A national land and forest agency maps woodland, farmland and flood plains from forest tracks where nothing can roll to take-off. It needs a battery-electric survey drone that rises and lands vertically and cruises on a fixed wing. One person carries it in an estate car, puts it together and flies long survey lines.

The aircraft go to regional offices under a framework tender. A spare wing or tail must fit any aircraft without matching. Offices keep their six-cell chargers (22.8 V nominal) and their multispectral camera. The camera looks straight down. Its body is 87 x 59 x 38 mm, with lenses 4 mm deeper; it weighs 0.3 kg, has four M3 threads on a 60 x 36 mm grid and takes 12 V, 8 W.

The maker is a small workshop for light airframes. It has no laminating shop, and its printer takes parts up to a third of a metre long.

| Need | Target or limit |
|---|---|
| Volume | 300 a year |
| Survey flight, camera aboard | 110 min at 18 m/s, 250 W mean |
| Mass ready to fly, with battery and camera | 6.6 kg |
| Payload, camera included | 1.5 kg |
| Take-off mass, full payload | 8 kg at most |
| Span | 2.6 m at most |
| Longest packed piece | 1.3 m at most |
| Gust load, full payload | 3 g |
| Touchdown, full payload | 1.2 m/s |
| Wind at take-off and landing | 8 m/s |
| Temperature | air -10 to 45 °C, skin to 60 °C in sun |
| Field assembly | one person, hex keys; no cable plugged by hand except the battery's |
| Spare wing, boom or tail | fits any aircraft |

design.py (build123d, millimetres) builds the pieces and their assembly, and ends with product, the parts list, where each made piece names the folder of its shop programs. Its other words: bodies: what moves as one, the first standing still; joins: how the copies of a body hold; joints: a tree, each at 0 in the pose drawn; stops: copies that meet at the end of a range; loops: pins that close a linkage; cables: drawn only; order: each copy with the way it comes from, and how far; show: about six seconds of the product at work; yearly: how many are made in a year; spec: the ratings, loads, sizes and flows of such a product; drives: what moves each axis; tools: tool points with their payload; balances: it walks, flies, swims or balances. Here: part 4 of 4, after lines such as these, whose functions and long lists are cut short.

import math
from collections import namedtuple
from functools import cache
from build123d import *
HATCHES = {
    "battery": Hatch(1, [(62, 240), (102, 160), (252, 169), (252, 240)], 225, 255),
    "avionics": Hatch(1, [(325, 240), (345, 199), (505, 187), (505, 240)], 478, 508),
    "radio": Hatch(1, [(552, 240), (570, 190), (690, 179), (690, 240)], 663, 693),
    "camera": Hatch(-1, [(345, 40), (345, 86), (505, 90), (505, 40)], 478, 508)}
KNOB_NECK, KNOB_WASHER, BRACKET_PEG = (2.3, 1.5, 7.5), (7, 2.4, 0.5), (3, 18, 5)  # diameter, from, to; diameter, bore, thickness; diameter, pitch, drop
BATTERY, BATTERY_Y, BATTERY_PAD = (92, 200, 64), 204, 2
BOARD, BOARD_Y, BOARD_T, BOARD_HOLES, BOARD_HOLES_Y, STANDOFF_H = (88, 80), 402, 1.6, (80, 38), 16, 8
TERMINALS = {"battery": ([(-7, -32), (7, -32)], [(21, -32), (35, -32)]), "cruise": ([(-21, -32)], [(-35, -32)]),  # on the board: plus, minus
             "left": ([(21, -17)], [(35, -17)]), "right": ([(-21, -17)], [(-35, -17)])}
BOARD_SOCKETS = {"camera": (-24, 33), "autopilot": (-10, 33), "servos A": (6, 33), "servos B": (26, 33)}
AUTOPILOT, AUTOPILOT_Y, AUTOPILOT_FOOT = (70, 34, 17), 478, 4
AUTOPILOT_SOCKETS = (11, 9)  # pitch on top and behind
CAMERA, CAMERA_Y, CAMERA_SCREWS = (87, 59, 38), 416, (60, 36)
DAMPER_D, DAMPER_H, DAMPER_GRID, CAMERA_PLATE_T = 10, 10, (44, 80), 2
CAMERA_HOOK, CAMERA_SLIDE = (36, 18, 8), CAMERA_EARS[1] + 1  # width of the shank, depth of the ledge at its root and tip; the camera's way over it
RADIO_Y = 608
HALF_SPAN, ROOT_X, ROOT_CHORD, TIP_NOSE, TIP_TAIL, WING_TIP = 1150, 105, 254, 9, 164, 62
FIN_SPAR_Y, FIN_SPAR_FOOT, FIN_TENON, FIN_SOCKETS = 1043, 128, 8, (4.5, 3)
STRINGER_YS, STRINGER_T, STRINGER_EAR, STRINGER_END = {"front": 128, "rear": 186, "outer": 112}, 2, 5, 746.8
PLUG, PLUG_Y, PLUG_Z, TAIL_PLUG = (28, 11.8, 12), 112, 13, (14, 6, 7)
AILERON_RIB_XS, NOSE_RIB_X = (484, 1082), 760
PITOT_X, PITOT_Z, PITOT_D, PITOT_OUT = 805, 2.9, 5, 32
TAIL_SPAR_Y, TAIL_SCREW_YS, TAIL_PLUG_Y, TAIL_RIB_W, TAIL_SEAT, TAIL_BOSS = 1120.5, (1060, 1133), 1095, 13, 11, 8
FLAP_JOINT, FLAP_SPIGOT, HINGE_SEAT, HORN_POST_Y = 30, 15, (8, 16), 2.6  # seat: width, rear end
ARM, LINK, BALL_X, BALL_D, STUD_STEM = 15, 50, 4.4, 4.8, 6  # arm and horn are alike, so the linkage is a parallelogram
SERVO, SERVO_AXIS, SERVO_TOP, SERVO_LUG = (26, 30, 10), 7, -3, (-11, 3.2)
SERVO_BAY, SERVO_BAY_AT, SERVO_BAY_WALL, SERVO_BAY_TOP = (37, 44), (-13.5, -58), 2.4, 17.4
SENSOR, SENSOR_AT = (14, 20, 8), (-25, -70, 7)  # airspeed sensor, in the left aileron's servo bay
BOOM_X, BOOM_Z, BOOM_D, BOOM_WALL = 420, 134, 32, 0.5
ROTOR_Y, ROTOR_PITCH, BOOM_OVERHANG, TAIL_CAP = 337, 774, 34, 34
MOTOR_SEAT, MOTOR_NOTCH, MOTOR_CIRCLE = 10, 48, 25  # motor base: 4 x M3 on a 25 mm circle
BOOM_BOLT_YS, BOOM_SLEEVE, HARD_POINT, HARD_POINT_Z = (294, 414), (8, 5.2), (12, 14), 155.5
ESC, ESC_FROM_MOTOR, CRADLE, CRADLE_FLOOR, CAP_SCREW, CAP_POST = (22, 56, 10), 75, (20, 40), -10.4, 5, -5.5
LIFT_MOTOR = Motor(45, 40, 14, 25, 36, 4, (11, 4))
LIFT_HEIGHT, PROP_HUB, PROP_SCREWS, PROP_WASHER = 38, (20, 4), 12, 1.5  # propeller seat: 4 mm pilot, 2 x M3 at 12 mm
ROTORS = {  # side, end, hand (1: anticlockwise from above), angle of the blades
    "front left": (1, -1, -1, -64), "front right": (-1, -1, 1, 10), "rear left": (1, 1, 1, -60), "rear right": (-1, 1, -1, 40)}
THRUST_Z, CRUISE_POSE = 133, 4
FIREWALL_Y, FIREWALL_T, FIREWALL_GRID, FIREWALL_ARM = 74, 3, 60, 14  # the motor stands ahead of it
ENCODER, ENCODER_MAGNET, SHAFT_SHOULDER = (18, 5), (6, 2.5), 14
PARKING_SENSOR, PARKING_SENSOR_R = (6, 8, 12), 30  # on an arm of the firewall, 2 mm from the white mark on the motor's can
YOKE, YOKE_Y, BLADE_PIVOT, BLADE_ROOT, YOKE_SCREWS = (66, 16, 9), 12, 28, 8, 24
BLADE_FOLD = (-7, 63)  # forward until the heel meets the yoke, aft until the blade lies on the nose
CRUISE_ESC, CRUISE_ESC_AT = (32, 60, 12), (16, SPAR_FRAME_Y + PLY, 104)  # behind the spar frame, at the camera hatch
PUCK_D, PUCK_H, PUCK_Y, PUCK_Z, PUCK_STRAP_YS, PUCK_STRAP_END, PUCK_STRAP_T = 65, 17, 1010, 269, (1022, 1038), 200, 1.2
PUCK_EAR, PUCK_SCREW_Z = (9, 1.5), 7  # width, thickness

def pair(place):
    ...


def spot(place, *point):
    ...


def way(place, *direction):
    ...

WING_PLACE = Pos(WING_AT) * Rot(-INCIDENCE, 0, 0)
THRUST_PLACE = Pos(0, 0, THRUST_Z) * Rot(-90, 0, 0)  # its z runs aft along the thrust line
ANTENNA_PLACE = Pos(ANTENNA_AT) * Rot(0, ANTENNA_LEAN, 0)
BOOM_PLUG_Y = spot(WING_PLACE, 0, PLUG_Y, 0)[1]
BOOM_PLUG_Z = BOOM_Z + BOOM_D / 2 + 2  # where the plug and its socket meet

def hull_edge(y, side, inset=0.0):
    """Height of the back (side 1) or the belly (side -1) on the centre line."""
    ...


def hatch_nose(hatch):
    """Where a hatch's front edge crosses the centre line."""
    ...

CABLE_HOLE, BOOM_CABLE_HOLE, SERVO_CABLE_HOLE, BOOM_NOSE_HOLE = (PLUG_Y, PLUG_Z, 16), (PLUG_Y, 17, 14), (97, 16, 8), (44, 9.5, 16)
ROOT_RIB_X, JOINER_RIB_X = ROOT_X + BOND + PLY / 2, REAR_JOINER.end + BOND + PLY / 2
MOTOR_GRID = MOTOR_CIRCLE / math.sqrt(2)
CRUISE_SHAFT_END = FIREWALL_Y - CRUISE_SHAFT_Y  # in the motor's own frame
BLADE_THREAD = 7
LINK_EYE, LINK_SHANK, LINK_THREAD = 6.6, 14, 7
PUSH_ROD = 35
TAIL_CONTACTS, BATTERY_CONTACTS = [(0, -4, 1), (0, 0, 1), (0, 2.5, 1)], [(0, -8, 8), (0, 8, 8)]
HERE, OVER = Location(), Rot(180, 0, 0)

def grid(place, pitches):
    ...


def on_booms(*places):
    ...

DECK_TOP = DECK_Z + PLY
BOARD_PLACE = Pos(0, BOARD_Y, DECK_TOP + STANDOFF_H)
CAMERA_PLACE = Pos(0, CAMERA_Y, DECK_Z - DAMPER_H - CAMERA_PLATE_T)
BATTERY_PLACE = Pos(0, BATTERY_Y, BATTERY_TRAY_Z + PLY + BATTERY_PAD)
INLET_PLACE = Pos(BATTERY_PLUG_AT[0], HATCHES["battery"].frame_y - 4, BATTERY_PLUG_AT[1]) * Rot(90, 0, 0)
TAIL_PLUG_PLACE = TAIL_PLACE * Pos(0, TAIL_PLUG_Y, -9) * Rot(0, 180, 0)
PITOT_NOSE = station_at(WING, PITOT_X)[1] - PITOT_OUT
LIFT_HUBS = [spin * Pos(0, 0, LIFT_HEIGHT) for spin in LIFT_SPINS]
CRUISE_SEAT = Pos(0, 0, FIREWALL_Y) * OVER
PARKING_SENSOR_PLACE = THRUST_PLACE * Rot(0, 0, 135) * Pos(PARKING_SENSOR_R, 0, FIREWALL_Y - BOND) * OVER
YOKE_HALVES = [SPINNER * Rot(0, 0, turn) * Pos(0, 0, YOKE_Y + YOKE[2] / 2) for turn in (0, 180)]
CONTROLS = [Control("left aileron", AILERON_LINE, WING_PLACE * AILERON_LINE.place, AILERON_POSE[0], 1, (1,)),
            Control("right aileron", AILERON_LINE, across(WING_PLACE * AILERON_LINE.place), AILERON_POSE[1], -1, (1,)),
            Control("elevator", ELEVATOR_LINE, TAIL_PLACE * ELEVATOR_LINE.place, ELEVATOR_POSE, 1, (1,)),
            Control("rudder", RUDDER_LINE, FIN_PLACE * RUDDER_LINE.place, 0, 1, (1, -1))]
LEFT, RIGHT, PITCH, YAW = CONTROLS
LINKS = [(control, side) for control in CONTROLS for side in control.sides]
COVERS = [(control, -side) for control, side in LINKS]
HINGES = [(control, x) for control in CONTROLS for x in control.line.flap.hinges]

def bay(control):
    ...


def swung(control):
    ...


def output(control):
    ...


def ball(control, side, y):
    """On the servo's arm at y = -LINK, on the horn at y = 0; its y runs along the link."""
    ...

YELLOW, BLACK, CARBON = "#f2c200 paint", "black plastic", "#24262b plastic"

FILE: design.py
MADE = {  # material and finish
    ("ASA", YELLOW): ["Left fuselage half", "Right fuselage half", "Left wing upper skin", "Left wing lower skin", "Right wing upper skin",
                      "Right wing lower skin", "Tailplane upper skin", "Tailplane lower skin"],
    ("PA12", YELLOW): ["Battery hatch", "Avionics hatch", "Radio hatch", "Camera hatch", "Left leg", "Right leg", "Left root fairing",
                       "Right root fairing", "Fin head", "Aileron", "Aileron extension", "Elevator", "Elevator extension", "Rudder",
                       "Left aileron servo cover", "Right aileron servo cover", "Elevator servo cover", "Pylon", "Bolt saddle",
                       "Boom nose cap", "Boom tail cap"],
    ("PA12", BLACK): ["Nose liner", "Left vent", "Right vent", "Left antenna base", "Right antenna base", "Wing lock", "Receiver strap",
                      "Left rudder servo cover", "Right rudder servo cover"],
    ("PA12", "white plastic"): ["Front back strip", "Rear back strip", "Front belly strip", "Rear belly strip", "Cone back strip", "Cone belly strip",
                                "Upper fin strip", "Lower fin strip", "Catch block", "Catch bracket", "Rear battery stop", "Socket retainer", "Lock block",
                                "Pitot holder", "Left antenna pad", "Right antenna pad", "Tailplane centre rib", "Aileron horn", "Elevator horn", "Rudder horn",
                                "Left aileron servo frame", "Right aileron servo frame", "Elevator servo frame", "Rudder servo frame"],
    ("plywood", "plywood"): ["Nose frame", "Gear frame", "Battery frame", "Spar frame", "Avionics frame", "Radio frame", "Front cone frame",
                             "Rear cone frame", "Fin spar", "Fin post", "Battery sill", "Avionics sill", "Radio sill", "Camera sill", "Battery tray", "Battery stop", "Equipment tray",
                             "Side plate", "Hinge block", "Root rib", "Joiner rib", "Inner boom rib", "Outer boom rib", "Inner nose rib",
                             "Outer nose rib", "Nose rib", "Aileron rib", "Tip rib", "Tailplane rib"],
    ("spruce", "spruce"): ["Wing spar", "Front stringer", "Rear stringer", "Outer stringer", "Tailplane spar", "Aileron web", "Elevator web"],
    ("phenolic laminate", "brown plastic"): ["Main fuselage sleeve", "Rear fuselage sleeve", "Main wing sleeve", "Rear wing sleeve"],
    ("aluminium 6061-T6", YELLOW): ["Boom"],
    ("aluminium 6061-T6", "aluminium"): ["Gear tube", "Hard point", "Crush sleeve", "Motor saddle", "Controller cradle", "Spinner back plate", "Spinner cone"],
    ("aluminium 6061-T6", "black paint"): ["Propeller yoke"],
    ("aluminium 5052-H32", "aluminium"): ["Camera plate", "Firewall"],
    ("rubber", "black rubber"): ["Ground pad", "Tail skid", "Camera buffer"],
    ("foam", "dark grey foam"): ["Battery pad", "Autopilot foot"],
    ("FR4", "green plastic"): ["Distribution board"]}
STANDARD = {
    "ISO7380 M3x5": ["Cradle screw"], "ISO7380 M3x6": ["Board screw", "Camera screw", "Lift motor screw", "Receiver screw"],
    "ISO7380 M3x8": ["Cruise motor screw", "Firewall screw"], "ISO7380 M3x10": ["Propeller screw", "Back plate screw"],
    "ISO7380 M3x12": ["Spinner screw", "Lock screw"], "ISO7380 M4x25": ["Tail screw"], "ISO4026 M4x5": ["Set screw"], "ISO4032 M2": ["Rod nut"],
    "ISO10511 M2": ["Stud nut"], "ISO10511 M3": ["Damper nut", "Blade nut"], "ISO7089 M5": ["Boom washer"], "ISO2338 3x8": ["Boom key"],
    "TAPPING 2.2x6.5": ["Catch screw", "Servo screw", "Cap screw", "Retainer screw"], "ISO4026 M3x5": ["Pitot screw"],
    "INSERT M3x4": ["Catch insert", "Lock insert", "Firewall insert"], "INSERT M4x6": ["Tail insert"],
    "INSERT M3x3": ["Pitot insert"], f"ROD M2x{PUSH_ROD}": ["Push rod"]}
PITCHES = {2: 0.4, 3: 0.5, 4: 0.7, 5: 0.8}


def thread(d, start, end, male=False, cutting=False):
    return {"male": male, "d": d, "pitch": PITCHES[d] * (-1 if cutting else 1), "from": list(start), "to": list(end)}


def tapped(places, z0, z1):
    return [thread(3, spot(place, 0, 0, z0), spot(place, 0, 0, z1)) for place in places]


def bought(name, material, finish, grams, threads=()):
    return {"bought": name, "material": material, "finish": finish, "grams": grams, **({"threads": list(threads)} if threads else {})}


LIFT_UNIT = "brushless outrunner motor 4014, 450 rpm/V, 6S 22.8 V, 35 A, 800 W"  # 32 N at 7500 rpm and 26 A
CRUISE_UNIT = "brushless outrunner motor 4120, 300 rpm/V, 6S 22.8 V, 55 A, 1200 W"  # 50 N at 5900 rpm and 49 A
SERVO_UNIT = "thin digital wing servo 30 x 10, metal gears and arm, 7.4 V, 0.8 N m, 1.8 A stalled"
BALL_UNIT, HINGE_UNIT, PUCK_UNIT = "ball joint M2, 4.8 mm ball", "barbed pin hinge 3 mm", "satellite antenna with compass and arming button, 5 V 0.5 W"
CONTACTS, CARBON_STRIP, GLASS_TAPE = "2 power contacts 90 A and 8 signal contacts", "pultruded carbon strip 5 x 1.5", "glass fibre tape 25 mm, laid in epoxy"
MOTOR_TAPS = tapped(grid(HERE, (MOTOR_GRID,) * 2), 0, 5)
UNITS = {
    "Lift motor base": bought(LIFT_UNIT, "aluminium", "aluminium", 14, MOTOR_TAPS),
    "Lift motor bearing": bought(LIFT_UNIT, "steel", "steel", 1.7),
    "Lift motor stator": bought(LIFT_UNIT, "copper", "copper", 68),
    "Lift motor can": bought(LIFT_UNIT, "steel", "black paint", 36),
    "Lift motor rotor": bought(LIFT_UNIT, "aluminium", "aluminium", 18, tapped([Pos(k * PROP_SCREWS / 2, 0, LIFT_HEIGHT) for k in (-1, 1)], 0, -5.5)),
    "Cruise motor base": bought(CRUISE_UNIT, "aluminium", "black paint", 17, MOTOR_TAPS),
    "Cruise motor bearing": bought(CRUISE_UNIT, "steel", "steel", 2.7),
    "Cruise motor stator": bought(CRUISE_UNIT, "copper", "copper", 100),
    "Cruise motor can": bought(CRUISE_UNIT, "steel", "black paint", 52),
    "Cruise motor rotor": bought(CRUISE_UNIT, "steel", "black paint", 34, tapped([Pos(0, 0, CRUISE_SHAFT_END)], 0, -7)),
    "Encoder": bought("absolute magnetic shaft encoder, 5 V 0.1 W", "ABS", BLACK, 2),
    "Parking sensor": bought("reflective sensor with pulsed infrared light, 2 mm range, 5 V 0.1 W", "ABS", BLACK, 1),
    "Encoder magnet": bought("diametric magnet 6 x 2.5", "steel", "steel", 0.5),
    "Blade screw": bought("shoulder screw 4 x 16, M3 x 7, class 12.9", "steel", "blackened steel", 2.6,
                          [thread(3, (0, 0, -YOKE[1]), (0, 0, -YOKE[1] - BLADE_THREAD), True)]),
    "Clockwise propeller": bought("carbon propeller 15 x 5 inch, clockwise", "carbon fibre", CARBON, 21),
    "Anticlockwise propeller": bought("carbon propeller 15 x 5 inch, anticlockwise", "carbon fibre", CARBON, 21),
    "Propeller washer": bought("propeller clamp washer, 2 holes at 12 mm", "aluminium", "aluminium", 1),
    "Cruise blade": bought("folding carbon propeller blade 18 x 10 inch, 8 mm root with stop, 4 mm pivot", "carbon fibre", CARBON, 17),
    "Lift controller": bought("brushless speed controller 6S 40 A with heat spreader and plug-in leads", "aluminium", BLACK, 26),
    "Cruise controller": bought("brushless speed controller 6S 80 A with current limit and propeller parking by encoder or mark", "aluminium", BLACK, 58),
    "Servo case": bought(SERVO_UNIT, "aluminium", "black paint", 21),
    "Servo arm": bought(SERVO_UNIT, "aluminium", "aluminium", 2),
    "Servo double arm": bought(SERVO_UNIT, "aluminium", "black paint", 2.5),
    "Ball stud": bought(BALL_UNIT, "steel", "steel", 0.6, [thread(2, (1, 0, 0), (1 - STUD_STEM, 0, 0), True, True)]),
    "Arm stud": bought(BALL_UNIT, "steel", "steel", 0.6, [thread(2, (1, 0, 0), (1 - STUD_STEM, 0, 0), True)]),
    "Ball link": bought(BALL_UNIT, "PA6", "white plastic", 0.2, [thread(2, (BALL_X, LINK_SHANK, 0), (BALL_X, LINK_SHANK - LINK_THREAD, 0))]),
    "Hinge fork": bought(HINGE_UNIT, "PA6", "white plastic", 0.15),
    "Hinge tongue": bought(HINGE_UNIT, "PA6", "white plastic", 0.1),
    "Power plug": bought(f"blind-mate plug, {CONTACTS}", "PA6", BLACK, 7),
    "Power socket": bought(f"blind-mate socket, {CONTACTS}", "PA6", BLACK, 7),
    "Root socket": bought(f"floating blind-mate socket, {CONTACTS}", "PA6", BLACK, 7.5),
    "Tail plug": bought("keyed servo plug, 3 contacts 3 A", "PA6", BLACK, 1),
    "Tail socket": bought("keyed servo socket, 3 contacts 3 A", "PA6", BLACK, 1),
    "Battery inlet": bought("keyed battery plug, 8 mm contacts, 200 A", "PA6", BLACK, 15),
    "Battery plug": bought("keyed anti-spark battery socket, 8 mm contacts, 200 A", "PA6", BLACK, 17),
    "Battery": bought("lithium polymer battery pack 6S 22.8 V 25 Ah 10C with balance lead, protection and thermistor", "lithium polymer", "dark grey plastic", 2700),
    "Battery strap": {**bought("hook-and-loop battery strap 20 mm", "fabric", "black fabric", 5), "flexible": True},
    "Autopilot": bought("autopilot flight controller with IMU, barometer and two servo rails, 5 V 2.5 W", "ABS", BLACK, 40),
    "Telemetry radio": bought("telemetry radio 900 MHz, 5 V 2 W", "aluminium", "aluminium", 22),
    "Control receiver": bought("radio control receiver 2.4 GHz, 5 V 0.5 W", "ABS", BLACK, 6),
    "RTK receiver": bought("RTK satellite receiver, 5 V 1 W", "aluminium", "aluminium", 20),
    "Satellite receiver": bought(PUCK_UNIT, "ABS", BLACK, 36, [thread(3, (k * PUCK_D / 2, 0, PUCK_SCREW_Z), (k * (PUCK_D / 2 - 6), 0, PUCK_SCREW_Z)) for k in (-1, 1)]),
    "Arming switch": bought(PUCK_UNIT, "ABS", "dark grey plastic", 0.3),
    "Airspeed sensor": bought("differential pressure airspeed sensor, 5 to 9 V", "ABS", BLACK, 4),
    "Pitot tube": bought("pitot-static tube 5 x 60", "aluminium", "aluminium", 2),
    "Antenna": bought("stub antenna with 6 mm stem and coaxial lead", "TPE", BLACK, 5),
    "Camera": bought("five-band multispectral camera, 12 V 8 W", "aluminium", "dark grey paint", 300, tapped(grid(HERE, CAMERA_SCREWS), 0, -6)),
    "Damper": bought("waisted silicone gel damper 10 x 10, 2.5 N/mm, M3 stud and M3 socket", "silicone", "blue silicone", 1.5,
                     [thread(3, (0, 0, 0), (0, 0, 7), True), thread(3, (0, 0, -DAMPER_H), (0, 0, 4.5 - DAMPER_H))]),
    "Standoff": bought("hexagon standoff M3 x 8", "aluminium", "aluminium", 0.4, tapped([HERE], 0, STANDOFF_H)),
    "Hatch knob": bought("captive knurled thumb screw M3 x 12 with locking patch", "stainless steel 304", "steel", 2.4, [thread(3, (0, 0, -KNOB_NECK[2]), (0, 0, -12), True)]),
    "Knob washer": {**bought("retaining washer for M3 captive screws", "PA6", "white plastic", 0.02), "flexible": True},
    "Tail knob": bought("knurled thumb screw M4 x 25 with locking patch", "stainless steel 304", "steel", 6, [thread(4, (0, 0, 0), (0, 0, -25), True)]),
    "Boom bolt": {"bought": "ISO4762 M5x50", "finish": "red paint"},
    "Cover screw": {"bought": "TAPPING 2.2x6.5", "finish": "blackened steel"},
    "Upper spar cap": bought(CARBON_STRIP, "carbon fibre", CARBON, 11.4),
    "Lower spar cap": bought(CARBON_STRIP, "carbon fibre", CARBON, 11.4),
    "Left wing tape": bought(GLASS_TAPE, "glass fibre", "white fabric", 7),
    "Right wing tape": bought(GLASS_TAPE, "glass fibre", "white fabric", 7),
    "Tailplane tape": bought(GLASS_TAPE, "glass fibre", "white fabric", 3),
    "Main joiner": bought("carbon tube 20 x 18", "carbon fibre", CARBON, 78),
    "Rear joiner": bought("carbon tube 10 x 8", "carbon fibre", CARBON, 14)}
PIECES = {**{name: {"folder": name.lower().replace(" ", "_"), "material": material, "finish": finish}
             for (material, finish), names in MADE.items() for name in names},
          **{name: {"bought": size} for size, names in STANDARD.items() for name in names}, **UNITS}

UP, DOWN, AFT, FORE, PORT, STARBOARD = (0, 0, 1), (0, 0, -1), (0, 1, 0), (0, -1, 0), (1, 0, 0), (-1, 0, 0)
SIDES = (("Left", 1), ("Right", -1))
BLADES = ("left blade", "right blade")
BODIES, JOINS, JOINTS, STOPS, LOOPS, DRIVES = {"airframe": []}, [], [], [], [], []


def one(name, index=0):
    return f"{name}-{index + 1}"


def some(name, count, share=0):
    """That share of the copies, when they are dealt out count at a time."""
    return [one(name, share * count + k) for k in range(count)]


def listed(names):
    return [names] if isinstance(names, str) else list(names)


def join(kind, pieces, *onto):
    JOINS.extend([a, b, kind] for a in listed(pieces) for b in onto)


def put(names, way_in=None, travel=40, **more):
    return {"put": listed(names), **({"from": list(way_in), "travel": travel} if way_in else {}), **more}


def bond(names, way_in, *onto, travel=40):
    join("glue", names, *onto)
    return put(names, way_in, travel)


def group(name, *steps):
    return {"group": name, "steps": list(steps)}


def hinge(name, on, moves, place, axis, **more):
    JOINTS.append({"name": name, "type": "hinge", "on": on, "moves": moves, "at": spot(place, 0, 0, 0), "axis": way(place, *axis), **more})


def drive(joint, fixed, moving, rated, peak, speed):
    DRIVES.append({"joint": joint, "by": [fixed, moving], "rated": rated, "peak": peak, "speed": speed})


def motor_unit(kind, k):
    return [*(one(f"{kind} motor {part}", k) for part in ("base", "stator", "can", "rotor")), *some(f"{kind} motor bearing", 2, k)]


def with_inserts(name, host, inserts, way_in):
    join("press", inserts, host)  # the knurled inserts are melted in with a hot tip
    return group(name, put(host), put(inserts, way_in, 15))


# Control surfaces
CONTROL_NAMES = [control.name for control in CONTROLS]
SURFACES = dict(zip(CONTROL_NAMES, ("Aileron-1", "Aileron-2", "Elevator-1", "Rudder-1")))
HORNS = ("Aileron horn-1", "Aileron horn-2", "Elevator horn-1", "Rudder horn-1", "Rudder horn-2")
ARMS = dict(zip(CONTROL_NAMES, (*some("Servo arm", 3), "Servo double arm-1")))
WEBS = dict(zip(CONTROL_NAMES, ("Aileron web-1", "Aileron web-2", "Elevator web-1", "Fin post-1")))
EXTENSIONS = dict(zip(CONTROL_NAMES, (["Aileron extension-1"], ["Aileron extension-2"], ["Elevator extension-1"], [])))


def servo_frame_of(control):
    return one(f"{control.name.capitalize()} servo frame")


def double_web(control):
    blocks = [one("Hinge block", k) for k, (owner, _) in enumerate(HINGES) if owner is control]
    return bond(blocks, way(control.place, *FORE), WEBS[control.name], travel=5)


def fit_servo(control):
    """The servo, its covers and the ball joints on its arm."""
    k, name, under = CONTROLS.index(control), control.name, way(control.place, *DOWN)
    BODIES[f"{name} servo"] = [ARMS[control.name]]
    hinge(f"{name} servo", "airframe", f"{name} servo", output(control), PORT)
    drive(name, one("Servo case", k), ARMS[control.name], 0.5, 0.8, 400)
    steps = [put([one("Servo case", k), ARMS[control.name]], under), put(some("Servo screw", 2, k), under, 20)]
    for owner, side in {"Left rudder": -1, "Right rudder": 1}.items() if control is YAW else [(name.capitalize(), -1)]:
        outward = way(control.place, 0, 0, side)
        steps += [put(one(f"{owner} servo cover"), outward), put(some("Cover screw", 2, COVERS.index((control, side))), outward, 15)]
    for n in (LINKS.index((control, side)) for side in control.sides):
        BODIES[f"{name} servo"] += [one("Arm stud", n), one("Stud nut", n)]
        steps += [put([one("Arm stud", n), one("Ball link", 2 * n)], way(control.place, control.hand, 0, 0), 15),
                  put(one("Stud nut", n), way(control.place, -control.hand, 0, 0), 8)]
    return steps


def fit_surface(control):
    """The surface on its hinges, then the push rods; the horns are bonded last, with the servo at neutral."""
    name, surface, place, travel = control.name, SURFACES[control.name], swung(control), control.line.flap.travel
    BODIES[name] = [surface, *EXTENSIONS[name]]
    hinge(name, "airframe", name, control.place, PORT, range=[-travel - control.pose, travel - control.pose])
    aside = [put(surface), *(bond(extension, way(place, *PORT), surface, travel=25) for extension in EXTENSIONS[name])]
    for k in (k for k, (owner, _) in enumerate(HINGES) if owner is control):
        BODIES[name].append(one("Hinge tongue", k))
        join("glue", one("Hinge tongue", k), EXTENSIONS[name][0] if EXTENSIONS[name] and HINGES[k][1] > FLAP_JOINT else surface)
        join("glue", one("Hinge fork", k), WEBS[control.name], one("Hinge block", k))
        aside.append(put([one("Hinge fork", k), one("Hinge tongue", k)], way(place, *FORE), 25))
    steps = [group(name, *aside), put(f"@{name}", way(control.place, *AFT), 70)]
    for side in control.sides:
        n, link = LINKS.index((control, side)), f"{name} link" + " 2" * (side < 0)
        BODIES[link] = [*some("Ball link", 2, n), one("Push rod", n), one("Rod nut", n)]
        BODIES[name] += [HORNS[n], one("Ball stud", n)]
        hinge(link, f"{name} servo", link, ball(control, side, -LINK) * Pos(BALL_X, 0, 0), PORT)
        LOOPS.append({"between": [link, name], "type": "ball", "at": spot(ball(control, side, 0), BALL_X, 0, 0), "axis": way(place, *PORT)})
        steps += [put(one("Push rod", n), way(control.place, *AFT)), put(one("Rod nut", n), way(control.place, *AFT)),
                  put([one("Ball stud", n), one("Ball link", 2 * n + 1)], way(control.place, *AFT), 20),
                  bond(HORNS[n], way(place, -control.hand, 0, 0), surface, travel=15)]
    return steps


FRAMES = [one(f"{name} frame") for name in ("Nose", "Gear", "Battery", "Spar", "Avionics", "Radio")]


def build_skeleton():
    """Frames, trays and longerons are tenoned together before the shell goes round them."""
    nose, gear, battery, spar, avionics, radio = FRAMES
    tray, deck, plates = "Battery tray-1", "Equipment tray-1", some("Side plate", 2)
    steps = [group("deck", put(deck), bond(plates[0], PORT, deck, travel=10), bond(plates[1], STARBOARD, deck, travel=10),
                   bond(spar, FORE, deck, *plates, travel=20), bond(avionics, AFT, deck, *plates, travel=210), bond(radio, AFT, deck)),
             put(tray), bond(battery, FORE, tray, travel=170), bond([nose, gear], DOWN, tray), bond("Gear tube-1", DOWN, tray, gear), put("@deck", AFT)]
    join("glue", spar, tray)
    for k, (_, out) in enumerate(SIDES):
        steps.append(bond([one("Avionics sill", k), one("Camera sill", k)], (out, 0, 0), battery, spar, avionics))
    for k, (hatch, frame) in enumerate(zip(HATCHES.values(), (battery, avionics, radio, avionics))):
        join("glue", one("Catch bracket", k), frame)
        steps += [with_inserts(f"bracket {k + 1}", one("Catch bracket", k), one("Catch insert", k), (0, 0, hatch.side)), put(f"@bracket {k + 1}", FORE, 20)]
    join("rests", "Rear battery stop-1", tray)
    return group("skeleton", *steps, put(some("Damper", 4), DOWN, 15), put(some("Damper nut", 4), UP, 15), put(some("Standoff", 4), UP, 15),
                 put(some("Board screw", 4), DOWN, 15), bond("Cruise controller-1", AFT, spar, travel=15), bond("Battery pad-1", FORE, tray, travel=220),
                 bond("Battery stop-1", UP, tray), put("Rear battery stop-1", UP), bond("Battery inlet-1", FORE, battery),
                 bond("Front belly strip-1", DOWN, battery, spar))


def build_nose():
    """The motor is screwed in from behind, and comes out that way through the battery hatch."""
    return group("nose", put("Nose liner-1"), put(some("Firewall insert", 4), AFT, 15),
                 group("cruise drive", put(motor_unit("Cruise", 0)), put("Firewall-1", AFT, 10), put(some("Cruise motor screw", 4), AFT, 15),
                       bond("Encoder magnet-1", AFT, "Cruise motor rotor-1", travel=10), bond("Encoder-1", AFT, "Firewall-1", travel=10),
                       bond("Parking sensor-1", FORE, "Firewall-1", travel=15)),
                 put("@cruise drive", AFT, 80), put(some("Firewall screw", 4), AFT, 15))


def half_shell(k):
    (side, out), half = SIDES[k], one(f"{SIDES[k][0]} fuselage half")
    return [put(half), bond([one(f"{side} vent"), one("Battery sill", k), one("Radio sill", k)], (-out, 0, 0), half, travel=100)]


def build_fuselage():
    halves, sleeves = ("Left fuselage half-1", "Right fuselage half-1"), ("Main fuselage sleeve-1", "Rear fuselage sleeve-1")
    linings = ["Front back strip-1", "Rear back strip-1", "Rear belly strip-1", "Upper fin strip-1", "Fin spar-1", "Rudder servo frame-1"]
    rings, keel, spine = ["Front cone frame-1", "Rear cone frame-1"], "Cone belly strip-1", "Cone back strip-1"
    join("press", some("Firewall insert", 4), "Nose liner-1")
    join("glue", [*FRAMES, *linings, *rings, keel, spine, "Nose liner-1", "Front belly strip-1", "Lower fin strip-1", "Fin post-1", "Fin head-1"], *halves)
    join("glue", halves[0], halves[1])
    join("glue", sleeves, *some("Side plate", 2))
    join("glue", "Fin head-1", "Fin spar-1", "Fin post-1")
    steps = [*half_shell(1), build_skeleton(), put("@skeleton", PORT, 100), build_nose(), put("@nose", PORT, 100), put(linings, PORT, 50),
             group("cone", put(keel), bond(rings, UP, keel), bond(spine, UP, *rings)), put("@cone", PORT, 60),
             group("fin post", put("Lower fin strip-1"), bond("Fin post-1", UP, "Lower fin strip-1"), double_web(YAW)), put("@fin post", PORT, 50),
             group("left half", *half_shell(0)), put("@left half", PORT, 100), bond(sleeves[0], PORT, *halves, travel=220), put(sleeves[1], PORT, 220)]
    for k, (side, out) in enumerate(SIDES):
        fairing, pad, base = one(f"{side} root fairing"), one(f"{side} antenna pad"), one(f"{side} antenna base")
        lean, outward = way(pair(ANTENNA_PLACE)[k], *UP), (out, 0, 0)
        join("glue", [one("Avionics sill", k), one("Camera sill", k)], halves[k])
        join("glue", fairing, halves[k], *sleeves)
        steps += [with_inserts(f"{side} fairing", fairing, one("Lock insert", 2 * k), way(WING_PLACE, *UP)), put(f"@{side} fairing", outward, 60),
                  put(one("Root socket", k), outward), put(one("Socket retainer", k), outward), put(some("Retainer screw", 2, k), outward, 15),
                  bond(one(f"{side} leg"), outward, halves[k], "Gear tube-1", travel=80),
                  bond(one("Ground pad", k), DOWN, one(f"{side} leg"), travel=10),
                  bond(pad, lean, halves[k]), bond(base, lean, pad), bond(one("Antenna", k), lean, base)]
    return [*steps, bond("Tail skid-1", DOWN, "Lower fin strip-1", travel=10), with_inserts("fin head", "Fin head-1", some("Tail insert", 2), UP), put("@fin head", UP),
            bond("Tail socket-1", UP, "Fin head-1"), bond("Receiver strap-1", FORE, "Fin head-1", travel=80),
            put(["Satellite receiver-1", "Arming switch-1"], UP), put("Receiver screw-1", PORT, 15), put("Receiver screw-2", STARBOARD, 15),
            *fit_servo(YAW), *fit_surface(YAW)]


def fit_equipment():
    join("glue", some("Autopilot foot", 4), "Autopilot-1")
    radios = ["Telemetry radio-1", "Control receiver-1", "RTK receiver-1"]
    return [put("Distribution board-1", UP, 100), put(some("Board screw", 4, 1), UP, 10),
            bond(some("Autopilot foot", 4), UP, "Equipment tray-1", travel=100), put("Autopilot-1", path=[[0, 2, 10], [0, 0, 30], [0, -42, 0], [0, 0, 60]]),
            bond(radios, UP, "Equipment tray-1", travel=100),
            group("camera", put("Camera-1"), put("Camera plate-1", UP, 10), put(some("Camera screw", 4), UP, 15),
                  bond(some("Camera buffer", 2), DOWN, "Camera plate-1", travel=50)), put("@camera", path=[[0, -CAMERA_SLIDE, 0], [0, 0, -70]]),
            put(some("Camera screw", 4, 1), DOWN, 70)]


def build_wing(k):
    (side, out), control = SIDES[k], CONTROLS[k]
    (up, down, fore, aft), inboard = (way(WING_PLACE, *direction) for direction in (UP, DOWN, FORE, AFT)), (-out, 0, 0)
    lower, upper, tape, spar = (*(one(f"{side} wing {name}") for name in ("lower skin", "upper skin", "tape")), one("Wing spar", k))
    root, joiner, inner, outer, aileron, tip, *noses = (one(f"{name} rib", k) for name in (
        "Root", "Joiner", "Inner boom", "Outer boom", "Aileron", "Tip", "Inner nose", "Outer nose", "Nose"))
    stringers, caps = [one(f"{name.capitalize()} stringer", k) for name in STRINGER_YS], (one("Upper spar cap", k), one("Lower spar cap", k))
    ribs, (front_point, rear_point) = [root, joiner, inner, outer, aileron, tip, *noses], some("Hard point", 2, k)
    main = one("Main wing sleeve", k)
    join("glue", one("Lock block", k), root, upper)
    join("glue", [*ribs, *stringers, caps[1]], lower)
    join("glue", [lower, tape, *ribs, *stringers, caps[0], WEBS[control.name], servo_frame_of(control)], upper)
    frame = group(f"{side} wing frame", put(spar), bond(caps[0], up, spar), bond(caps[1], down, spar), bond(main, aft, spar),
                  bond([joiner, inner], aft, main), bond([outer, aileron, tip], aft, spar), bond(noses, fore, spar), bond(root, inboard, spar, main),
                  bond(stringers[:2], up, joiner, inner), bond(stringers[2], up, aileron))
    pitot = []
    if out > 0:
        join("glue", "Pitot holder-1", lower, spar)
        pitot = [with_inserts("pitot holder", "Pitot holder-1", "Pitot insert-1", down), put("@pitot holder", up),
                 bond("Airspeed sensor-1", down, servo_frame_of(control))]
    return [group(f"{side} wing", put(lower), bond(tape, up, lower), frame, put(f"@{side} wing frame", up), bond([WEBS[control.name], servo_frame_of(control)], up, lower),
                  bond(one("Rear wing sleeve", k), inboard, root, joiner, travel=70),
                  bond(front_point, UP, *noses[:2]), bond([rear_point, one("Power socket", k)], UP, inner, outer), bond(one("Power plug", k), inboard, root),
                  with_inserts(f"{side} lock block", one("Lock block", k), one("Lock insert", 2 * k + 1), up), put(f"@{side} lock block", up),
                  double_web(control), *pitot, *fit_servo(control), put(upper, up, 50), *fit_surface(control),
                  *([put("Pitot tube-1", fore, 50), put("Pitot screw-1", down, 15)] if pitot else [])),
            put(f"@{side} wing", (out, 0, 0), 340), put(one("Wing lock", k), up, 20), put(some("Lock screw", 2, k), up, 20)]


def build_boom(k):
    (side, out), boom, pylon = SIDES[k], one("Boom", k), one("Pylon", k)
    steps = [put(boom)]
    for n, (name, (_, end, _, _)) in ((n, item) for n, item in enumerate(ROTORS.items()) if item[1][0] == out):
        cradle, endwise = one("Controller cradle", n), (0, end, 0)
        steps += [group(f"{name} controller", put(cradle), bond(one("Lift controller", n), endwise, cradle, travel=70)),
                  bond(one("Motor saddle", n), endwise, boom, travel=60), put(motor_unit("Lift", n), UP), put(some("Lift motor screw", 4, n), DOWN),
                  put(f"@{name} controller", endwise, 150), put(one("Boom nose cap" if end < 0 else "Boom tail cap", k), endwise),
                  put([one("Cradle screw", n), one("Cap screw", 2 * k + (end > 0))], DOWN, 15)]
    steps += [bond(pylon, UP, boom), bond(some("Crush sleeve", 2, k), DOWN, pylon, travel=50), bond(some("Bolt saddle", 2, k), DOWN, boom),
              bond([one("Power plug", 2 + k), one("Boom key", k)], UP, pylon)]
    return [group(f"{side} boom", *steps), put(f"@{side} boom", DOWN), put(some("Boom washer", 2, k), DOWN, 10), put(some("Boom bolt", 2, k), DOWN, 60)]


def build_tailplane():
    lower, upper, centre, spar = (one(f"Tailplane {name}") for name in ("lower skin", "upper skin", "centre rib", "spar"))
    rest = [*some("Tailplane rib", 2), "Elevator web-1", "Elevator servo frame-1"]
    return [group("tailplane", put(lower), bond("Tailplane tape-1", UP, lower), bond(centre, UP, lower), bond(spar, UP, lower, centre), bond(rest, UP, lower), bond("Tail plug-1", UP, centre),
                  double_web(PITCH), bond(upper, UP, lower, "Tailplane tape-1", centre, spar, *rest), *fit_servo(PITCH), *fit_surface(PITCH)),
            put("@tailplane", UP), put(["Tail knob-1", "Tail screw-1"], UP)]


def close_up():
    join("press", "Battery plug-1", "Battery inlet-1")  # held by its sprung contacts, and pulled by hand after each flight
    steps = [put("Battery-1", turn={"at": [0, 320, 150], "axis": list(STARBOARD), "angle": 26}, path=[[0, -190, 90]]),
             put(some("Battery strap", 2), in_place="threaded"), put("Battery plug-1", path=[[0, -14, 0], [0, 0, 70]])]
    for k, (name, hatch) in enumerate(HATCHES.items()):
        outward, nose = (0, 0, hatch.side), hatch_nose(hatch)
        steps += [group(f"{name} hatch", put(one("Catch block", k)), put(one("Knob washer", k), outward, 10), put(one(f"{name.capitalize()} hatch"), outward),
                        put(some("Catch screw", 4, k), outward, 15)),
                  put(f"@{name} hatch", turn={"at": [0, nose, hull_edge(nose, hatch.side)], "axis": [hatch.side, 0, 0], "angle": 5},
                      path=[[0, 7, 0], [0, 0, 60 * hatch.side]]), put(one("Hatch knob", k), outward, 20)]
    return steps


def fit_propellers():
    steps, used = [], {1: 0, -1: 0}
    for n, (name, (_, _, hand, _)) in enumerate(ROTORS.items()):
        rotor, propeller = f"{name} rotor", one("Anticlockwise propeller" if hand > 0 else "Clockwise propeller", used[hand])
        used[hand] += 1
        BODIES[rotor] = [one("Lift motor can", n), one("Lift motor rotor", n), propeller, one("Propeller washer", n), *some("Propeller screw", 2, n)]
        hinge(rotor, "airframe", rotor, LIFT_HUBS[n], (0, 0, hand))
        drive(rotor, one("Lift motor stator", n), one("Lift motor can", n), 0.5, 0.7, 7500 * 6)
        steps += [put(propeller, UP, 20), put(one("Propeller washer", n), UP, 20), put(some("Propeller screw", 2, n), UP, 20)]
    blades, pivots, nuts, grubs, screws = (some(name, 2) for name in ("Cruise blade", "Blade screw", "Blade nut", "Set screw", "Back plate screw"))
    BODIES["cruise propeller"] = ["Cruise motor can-1", "Cruise motor rotor-1", "Propeller yoke-1", "Spinner back plate-1", "Spinner cone-1",
                                  "Spinner screw-1", "Encoder magnet-1", *pivots, *nuts, *grubs, *screws]
    hinge("cruise propeller", "airframe", "cruise propeller", THRUST_PLACE * CRUISE_SEAT, UP)
    drive("cruise propeller", "Cruise motor stator-1", "Cruise motor can-1", 1.2, 1.7, 6500 * 6)
    for name, copy, half, (side, _) in zip(BLADES, blades, YOKE_HALVES, SIDES):  # spinning throws a blade out, the airstream folds it back
        BODIES[name] = [copy]
        hinge(name, "cruise propeller", name, half * Pos(BLADE_PIVOT, 0, 0), FORE, range=list(BLADE_FOLD), holds_by="load")
        STOPS.extend({"joint": name, "at": at, "between": [copy, other]} for at, other in zip(BLADE_FOLD, ("Propeller yoke-1", one(f"{side} fuselage half"))))
    return [*steps, group("yoke", put("Propeller yoke-1"), put("Spinner back plate-1", AFT, 20), put(screws, AFT, 20), put(blades, FORE),
                          *(put(pivot, way(half, *AFT), 25) for pivot, half in zip(pivots, YOKE_HALVES)),
                          *(put(nut, way(half, *FORE), 10) for nut, half in zip(nuts, YOKE_HALVES))), put("@yoke", FORE),
            *(put(grub, way(half, *AFT), 25) for grub, half in zip(grubs, YOKE_HALVES)), put("Spinner cone-1", FORE), put("Spinner screw-1", FORE, 20)]


# Cables and hoses are laid before each shell is closed, and its halves are closed lying in their tools. Sleeves and blind-mate plugs
# are bonded in a jig, with the joiners in and the plugs mated; the order lists only the pieces
ORDER = [*build_fuselage(), *fit_equipment(), put(["Main joiner-1", "Rear joiner-1"], PORT, 550), *build_wing(0), *build_wing(1),
         *build_boom(0), *build_boom(1), *build_tailplane(), *close_up(), *fit_propellers()]

# Rails. Battery 22.8 V (26.1 V full) on 8 AWG through the 200 A anti-spark plug, which is the hard cut-off, and the board's shunt.
# Hover with full payload takes 57 A, transition 106 A, full thrust 153 A, and all drives at their peak 185 A; nothing caps the lift:
#   each wing 52 A (66 A peak) on a 12 AWG pair, by 90 A root and pylon plugs to two 40 A controllers on 14 AWG pairs; three 16 AWG phases a motor;
#   cruise on a 12 AWG pair to the 80 A controller, which holds the motor to 55 A and 1200 W on a full pack too; three 14 AWG phases.
# The heavy leads end in lugs on the board's 85 A screw terminals; the battery's lugs span two each.
# Each of the board's four converters has its own fuse.
# 5 V, 3 A from the board: autopilot, with the current and voltage signals on the same six-core lead; through it radios, RTK receiver, and the
#   satellite antenna's compass and arming button, each on its own lead. The antenna's coaxial lead goes to the RTK receiver.
# 7.4 V, 4 A twice, on 20 AWG to the autopilot's two servo rails, each with two servos of 1.8 A when stalled:
#   A: left aileron, elevator, airspeed sensor; B: right aileron, rudder. 12 V, 1 A from the board: camera.
# The autopilot's outputs reach controllers and servos on the signal leads; the arming button and the pilot's kill switch block the motor outputs.
# The motors brake electrically, and the lift motors are sensorless. The cruise controller feeds and reads the encoder, by which
#   it parks the propeller level and holds it there for take-off and landing, since the blades reach below the feet.
# The parking sensor has its own lead to that controller. It sees a white mark, 10 mm wide, painted on the can with the propeller level;
#   the controller parks by it if the encoder fails, and the autopilot arms only if both agree.
CABLES = []
POLES, SIGNAL, CORE = ((1, "red silicone"), (-1, "black silicone")), "grey plastic", 1.2


def cable(d, finish, *points, place=HERE, side=1):
    """Through the points; each has the direction from the point before it to the point after it."""
    points = [Vector(side * x, y, z) for x, y, z in (spot(place, *point) for point in points)]
    headings = [(b - a).normalized() for a, b in zip([points[0], *points], [*points[1:], points[-1]])]
    CABLES.append({"d": d, "finish": finish, "through": [["airframe", [round(v, 2) for v in p], [round(v, 3) for v in h]] for p, h in zip(points, headings)]})


def lead(*points, cores=3, d=CORE, side=1):
    """A flat lead of plus, minus and signals, whose cores lie side by side across its run."""
    runs = [(Vector(b) - Vector(a)).normalized() for a, b in zip(points, points[1:])]
    spread = min(map(Vector, (PORT, AFT, UP)), key=lambda axis: max(abs(run.dot(axis)) for run in runs))
    for k, finish in enumerate((POLES[0][1], POLES[1][1], SIGNAL, SIGNAL)[:cores]):
        cable(d, finish, *(Vector(point) + spread * d * (k - (cores - 1) / 2) for point in points), side=side)


def on_board(at, up=6.0):
    """By default on top of a terminal or socket."""
    return spot(BOARD_PLACE, *at, BOARD_T + up)


def pilot_top(k, up=0):
    return k * AUTOPILOT_SOCKETS[0], AUTOPILOT_Y, DECK_TOP + AUTOPILOT_FOOT + AUTOPILOT[2] - 2 + up


def pilot_rear(k):
    """The first two points of a lead that leaves the autopilot's rear face."""
    return [(k * AUTOPILOT_SOCKETS[1], AUTOPILOT_Y + AUTOPILOT[1] / 2 + aft, DECK_TOP + AUTOPILOT_FOOT + AUTOPILOT[2] / 2) for aft in (-2, 12)]


def wire_fuselage():
    top, (x, y, z) = BATTERY_PLACE.position.Z + BATTERY[2], INLET_PLACE.position
    esc_y, esc_z = CRUISE_ESC_AT[1] + 5, CRUISE_ESC_AT[2]
    esc_in, esc_out = (CRUISE_ESC_AT[0] + k * CRUISE_ESC[1] / 2 for k in (-1, 1))
    for n, (k, colour) in enumerate(POLES):
        lug, high = Vector(on_board(TERMINALS["battery"][n][1 - n])), z + BATTERY_CONTACTS[1][1] * k
        cable(6.5, colour, (-6 - 8 * k, 164, top), (-2 - 8 * k, 166, top + 10 + 2 * k), (22 - 4 * k, 178, high + 12 - 2 * k), (x - 14, y - 54, high + 4 - 2 * k),
              (x - 2, y - 32, high), (x, y - 16, high))
        cable(6.5, colour, (x, y + 16, high), (x - 2, y + 28, high), (x - 14, y + 50, high - 1 - 4 * k), (lug.X + 10, 326, 154 + k), (lug.X + 1, 348, 149), lug + (0, -8, 3), lug)
        lug = Vector(on_board(TERMINALS["cruise"][n][0]))
        cable(4, colour, lug, lug + (0, -8, 1), (lug.X - 1, 352, 139), (lug.X - 3.5 - 3.5 * k, 348, 123), (esc_in - 11 + k, esc_y + 2, esc_z + 3 + 5 * k), (esc_in - 3, esc_y, esc_z + 5 * k),
              (esc_in, esc_y, esc_z + 5 * k))
    cable(1.5, SIGNAL, pilot_top(-1.5), pilot_top(-1.5, 5), (-16, 470, 158), (-16, 456, 155), (-14, 430, 157), (-12, 380, 154), (-11, 358, 148), (-12, 349, 132),
          (esc_in + 3, esc_y, esc_z + CRUISE_ESC[0] / 2))
    belly = lambda x: [(x, 333, 74), (x, 257, 71), (x, 222, 66.5), (x, 186, 66.5), (x, 160, 70), (x, 130, 75.5), (x, 100, 80), (x, 89.5, 85), (x, 86, 94)]
    for x in (-3.5, 0, 3.5):
        turn = [(across, esc_y + 1 - x, z) for across, z in ((esc_out, esc_z), (esc_out + 3, esc_z), (esc_out + 13, esc_z - 8), (esc_out + 11, 85), (44, 78), (20, 75))]
        cable(3.5, "black silicone", *turn, *belly(x), (x, 86, 105), (x, 83, 114), (x, 77, THRUST_Z - 15.7), (x, FIREWALL_Y, THRUST_Z - 15.7))
    cable(2, SIGNAL, (esc_in + 8, esc_y, esc_z - CRUISE_ESC[0] / 2), (-6.5, esc_y, 83), *belly(-6.5), (-6.5, 87, 108), (-4, 85, 119), (0, FIREWALL_Y + FIREWALL_T + 3, THRUST_Z - ENCODER[0] / 2))
    cable(1.5, SIGNAL, (esc_in + 5, esc_y, esc_z - CRUISE_ESC[0] / 2), (-9, esc_y, 83), (-9, 333, 74), (-8.5, 257, 73), (-6.5, 222, 68.4), (-6.5, 186, 68.4),
          (-8.5, 160, 72), (-9, 130, 76.5), (-9, 100, 80), (-9, 89.5, 85), (-9, 86, 94), (-12.5, 83, 101),
          *(spot(PARKING_SENSOR_PLACE, 0, y, z) for y, z in ((9, -2), (8, 4), (PARKING_SENSOR[1] / 2, 7))))
    supply = lambda name, k: [on_board(BOARD_SOCKETS[name]), on_board(BOARD_SOCKETS[name], 9), spot(Pos(on_board(BOARD_SOCKETS[name])), 0, 9, 10),
                              (pilot_top(k)[0], 462, 155), (pilot_top(k)[0], 471, 160), pilot_top(k, 5), pilot_top(k)]
    cable(3, SIGNAL, *supply("autopilot", -0.5))
    lead(*supply("servos A", 0.5), cores=2, d=1.8)
    lead(*supply("servos B", 1.5), cores=2, d=1.8)
    camera = lambda x: [(x, 456, 98), (x, CAMERA_Y + CAMERA[1] / 2, 98)]
    socket = BOARD_SOCKETS["camera"]
    lead(on_board(socket), on_board(socket, 9), (-30, 444, 151), (-37, 452, 141), (-37, 453, 124), (-35, 462, 108), (-24, 465, 99), *camera(-18), cores=2)
    cable(1.5, SIGNAL, *pilot_rear(3), (27, 520, 138), (27, 526, 126), (25, 519, 109), (20, 495, 100), *camera(18))
    for k, x, length, cores in ((-3, -26, 54, 4), (0, 0, 34, 3), (2, 26, 50, 4)):
        lead(*pilot_rear(k), (x, 560, 134), (x, RADIO_Y - length / 2, 134), cores=cores)
    for side, x, high in ((-1, 26, 13), (1, 0, 9)):
        cable(2, "black plastic", (x, RADIO_Y - 10, DECK_TOP + high), (x, RADIO_Y - 11, DECK_TOP + high + 8), (x / 2 + 10, 560, 168),
              spot(ANTENNA_PLACE, 0, 0, -24), spot(ANTENNA_PLACE, 0, 0, -7), side=side)
    aft = lambda k, x: [*pilot_rear(k), (k * 7, 540, 147), (x * 2, 600, 152), (x, 695, 152), (x, 900, 155)]
    servo_front = spot(bay(YAW), -25, -LINK + SERVO_AXIS - SERVO[1], 1)
    lead(*aft(-1, -2), (-1, 960, 143), (-1, 1000, 108), (-1, 1026, servo_front[2] + 0.5), (-1, 1037, servo_front[2]), servo_front)
    lead(*aft(-2, -6), (-2, 1000, 166), (0, FIN_SPAR_Y, 178.5), (0, 1070, 191), (0, 1090, 216), (0, TAIL_PLUG_Y, 236), spot(TAIL_PLUG_PLACE, 0, 0, TAIL_PLUG[2]))
    lead(spot(TAIL_PLUG_PLACE, 0, 0, -TAIL_PLUG[2]), (-1, TAIL_PLUG_Y, 269.5), (-6, TAIL_PLUG_Y - 0.5, 270.6), spot(bay(PITCH), SERVO_TOP, SERVO_BAY_AT[1], 1))
    fin = lambda x: [(x + 2, 985, 174), (x, 1026, 204), (x, 1032, 228), (x, 1026, 245), (x, 1015, PUCK_Z)]
    cable(2.5, "black plastic", (26, RADIO_Y + 25, 135), (25, 650, 137), (12, 695, 150), (7, 900, 160), *fin(1.5))
    cable(3, SIGNAL, *aft(1, 2.5), *fin(-1.3))

def wire_side(side):
    """From the board through wing and boom; the right side is the left one mirrored."""
    wing = lambda *point: spot(WING_PLACE, *point)
    socket_back, plug_back, top = ROOT_X - PLUG[2], ROOT_X + PLUG[2], BOOM_PLUG_Z + PLUG[2]
    strands = [(4, colour, 4.2 * -pole, 0) for pole, colour in POLES] + [(2.5, SIGNAL, 0, 3)]
    for n, (d, colour, dy, dz) in enumerate(strands):
        lug = Vector(on_board(TERMINALS["left"][min(n, 1)][0]))
        start = [lug, lug + (3, dy, 3 + 7 * (n == 0))] if n < 2 else [pilot_top(2.5), pilot_top(2.5, 7), (30, 470, 170), (33, 452, 176), (35, 410, 175), (42, 390, 173)]
        cable(d, colour, *start, wing(56, PLUG_Y + dy, PLUG_Z + dz - 5 * (n < 2)), wing(76, PLUG_Y + dy, PLUG_Z + dz), wing(socket_back, PLUG_Y + dy, PLUG_Z + dz), side=side)
        cable(d, colour, *(wing(x, PLUG_Y + dy, z + dz) for x, z in ((plug_back, PLUG_Z), (JOINER_RIB_X, PLUG_Z), (380, 17), (408, 18), (418, 15))),
              (BOOM_X + 2 + dz / 2, BOOM_PLUG_Y + dy, top), side=side)
    servo = lambda x: spot(bay(LEFT), x, SERVO_BAY_AT[1], 1)
    lead(wing(plug_back, PLUG_Y - 11, PLUG_Z), wing(130, PLUG_Y - 12, PLUG_Z), *(wing(x, *SERVO_CABLE_HOLE[:2]) for x in (JOINER_RIB_X, 400, 436)),
         wing(AILERON_RIB_XS[0], 97, 13), wing(620, 102, 8), servo(-60), servo(SERVO_TOP - SERVO[0]), side=side)
    if side > 0:
        sensor = lambda x, y, z: spot(bay(LEFT) * Pos(SENSOR_AT), x, y, z)
        ribs = ((plug_back, PLUG_Z - 3), (JOINER_RIB_X, PLUG_Z - 4), (380, 13), (412, 13), (432, 14))
        lead(*(wing(x, PLUG_Y, z) for x, z in ribs), wing(AILERON_RIB_XS[0], 92, 17), wing(620, 90, 14), sensor(-35, 0, 3), sensor(-SENSOR[0] / 2, 0, 3))
        bight = ((0, PITOT_NOSE + PITOT_OUT + 28, PITOT_Z), (1, 41, 3.5), (11, 49, 5), (31, 47, 7), (38, 37, 9), (29, 28, 11), (9, 34, 13), (-14, 48, 12), (-24, 63, 10))
        for k in (-1.1, 1.1):  # pitot and static hoses; their bight lets the tube come out of the wing
            cable(2.2, "clear", *(wing(PITOT_X + x, y, z + k) for x, y, z in bight),
                  sensor(23 + k, -11, 1), sensor(18 + k, -2 + k, 3), sensor(SENSOR[0] / 2, k, 3))
    plug_y, plug_z = BOOM_PLUG_Y - ROTOR_Y, BOOM_PLUG_Z - PLUG[2] - BOOM_Z
    for end in (-1, 1):
        boom, motor = on_booms(HERE)[0], end * ROTOR_PITCH / 2
        sockets, sleeve = motor - end * (ESC_FROM_MOTOR + ESC[1] / 2), BOOM_BOLT_YS[end > 0] - ROTOR_Y
        inboard = lambda *points: [(x, sockets - end * run, z) for x, run, z in points]
        # All sockets face inboard. A loop in each supply lead and the phases' long way round let the controller come out of the tube
        for d, colour, x, turn in ((3, POLES[0][1], 9, -3), (3, POLES[1][1], -9, 3), (1.5, SIGNAL, 3, -2)):
            y = plug_y + end * (3 if d > 2 else 0.9)
            loop = inboard((x, 85, -9), (x, 45, -9), (x, 36, 0), (x + turn / 2, 45, 9), (x + turn / 2, 85, 9), (x + turn, 94, 0), (x + turn, 85, -9), (x + turn, 40, -9))
            cable(d, colour, (x / 2, y, plug_z), (x / 2, y + end, plug_z - 4), (math.copysign(7, x), y + 11 * end, -3.5 if d > 2 else -7), (math.copysign(7.5, x), sleeve, -4 if d > 2 else -8),
                  *loop, *inboard((0.8 * x if d > 2 else 5, 0, -7)), place=boom, side=side)
        for x in (-2.6, 0, 2.6):
            cable(2.4, "black silicone", *inboard((x, 0, -6), (x, 8, -6), (x, 15.5, 1.5), (x, 8, 9), (x, -50, 9)), (x, motor - 34 * end, 10), (x, motor - 24 * end, MOTOR_SEAT + 1.5),
                  (x, motor - end * LIFT_MOTOR.base_d / 2, MOTOR_SEAT + 1.5), place=boom, side=side)


wire_fuselage()
wire_side(1)
wire_side(-1)


def spin(turns, **surfaces):
    return {**{f"{name} rotor": 360 * turns for name in ROTORS}, **surfaces}


def deflect(roll, pitch, yaw):
    return {control.name: share * control.line.flap.travel - control.pose for control, share in zip(CONTROLS, (roll, -roll, pitch, yaw))}


product = {
    "name": "Electric quadplane mapping drone",
    "yearly": 300,
    "pieces": PIECES,
    "bodies": BODIES,
    "joins": JOINS,
    "joints": JOINTS,
    "stops": STOPS,
    "loops": LOOPS,
    "drives": DRIVES,
    "tools": [{"on": "Camera plate-1", "at": spot(CAMERA_PLACE, 0, 0, -CAMERA[2] / 2), "payload_kg": 1.5}],
    "balances": True,
    "cables": CABLES,
    "order": ORDER,
    "show": [{"move": {**deflect(1, 1, 1), **dict.fromkeys(BLADES, BLADE_FOLD[1] - 5)}, "seconds": 0.7}, {"move": deflect(-1, -1, -1), "seconds": 0.9},
             {"move": {**deflect(0, 0, 0), **dict.fromkeys(BLADES, 0)}, "seconds": 0.5},
             {"move": spin(4), "seconds": 1.5, "steady": True}, {"move": {**spin(8), "cruise propeller": 1080}, "seconds": 1.4, "steady": True},
             {"move": {"cruise propeller": 2160, **deflect(0.6, 0.4, 0.4)}, "seconds": 1.0, "steady": True},
             {"move": {**spin(10), "cruise propeller": 2520 - CRUISE_POSE, **deflect(0, 0, 0)}, "seconds": 0.8}],
    "spec": {"grams": 6600, "size": [2300, None, None], "volts": 22.8, "watts": 250, "run_hours": 1.83},
}
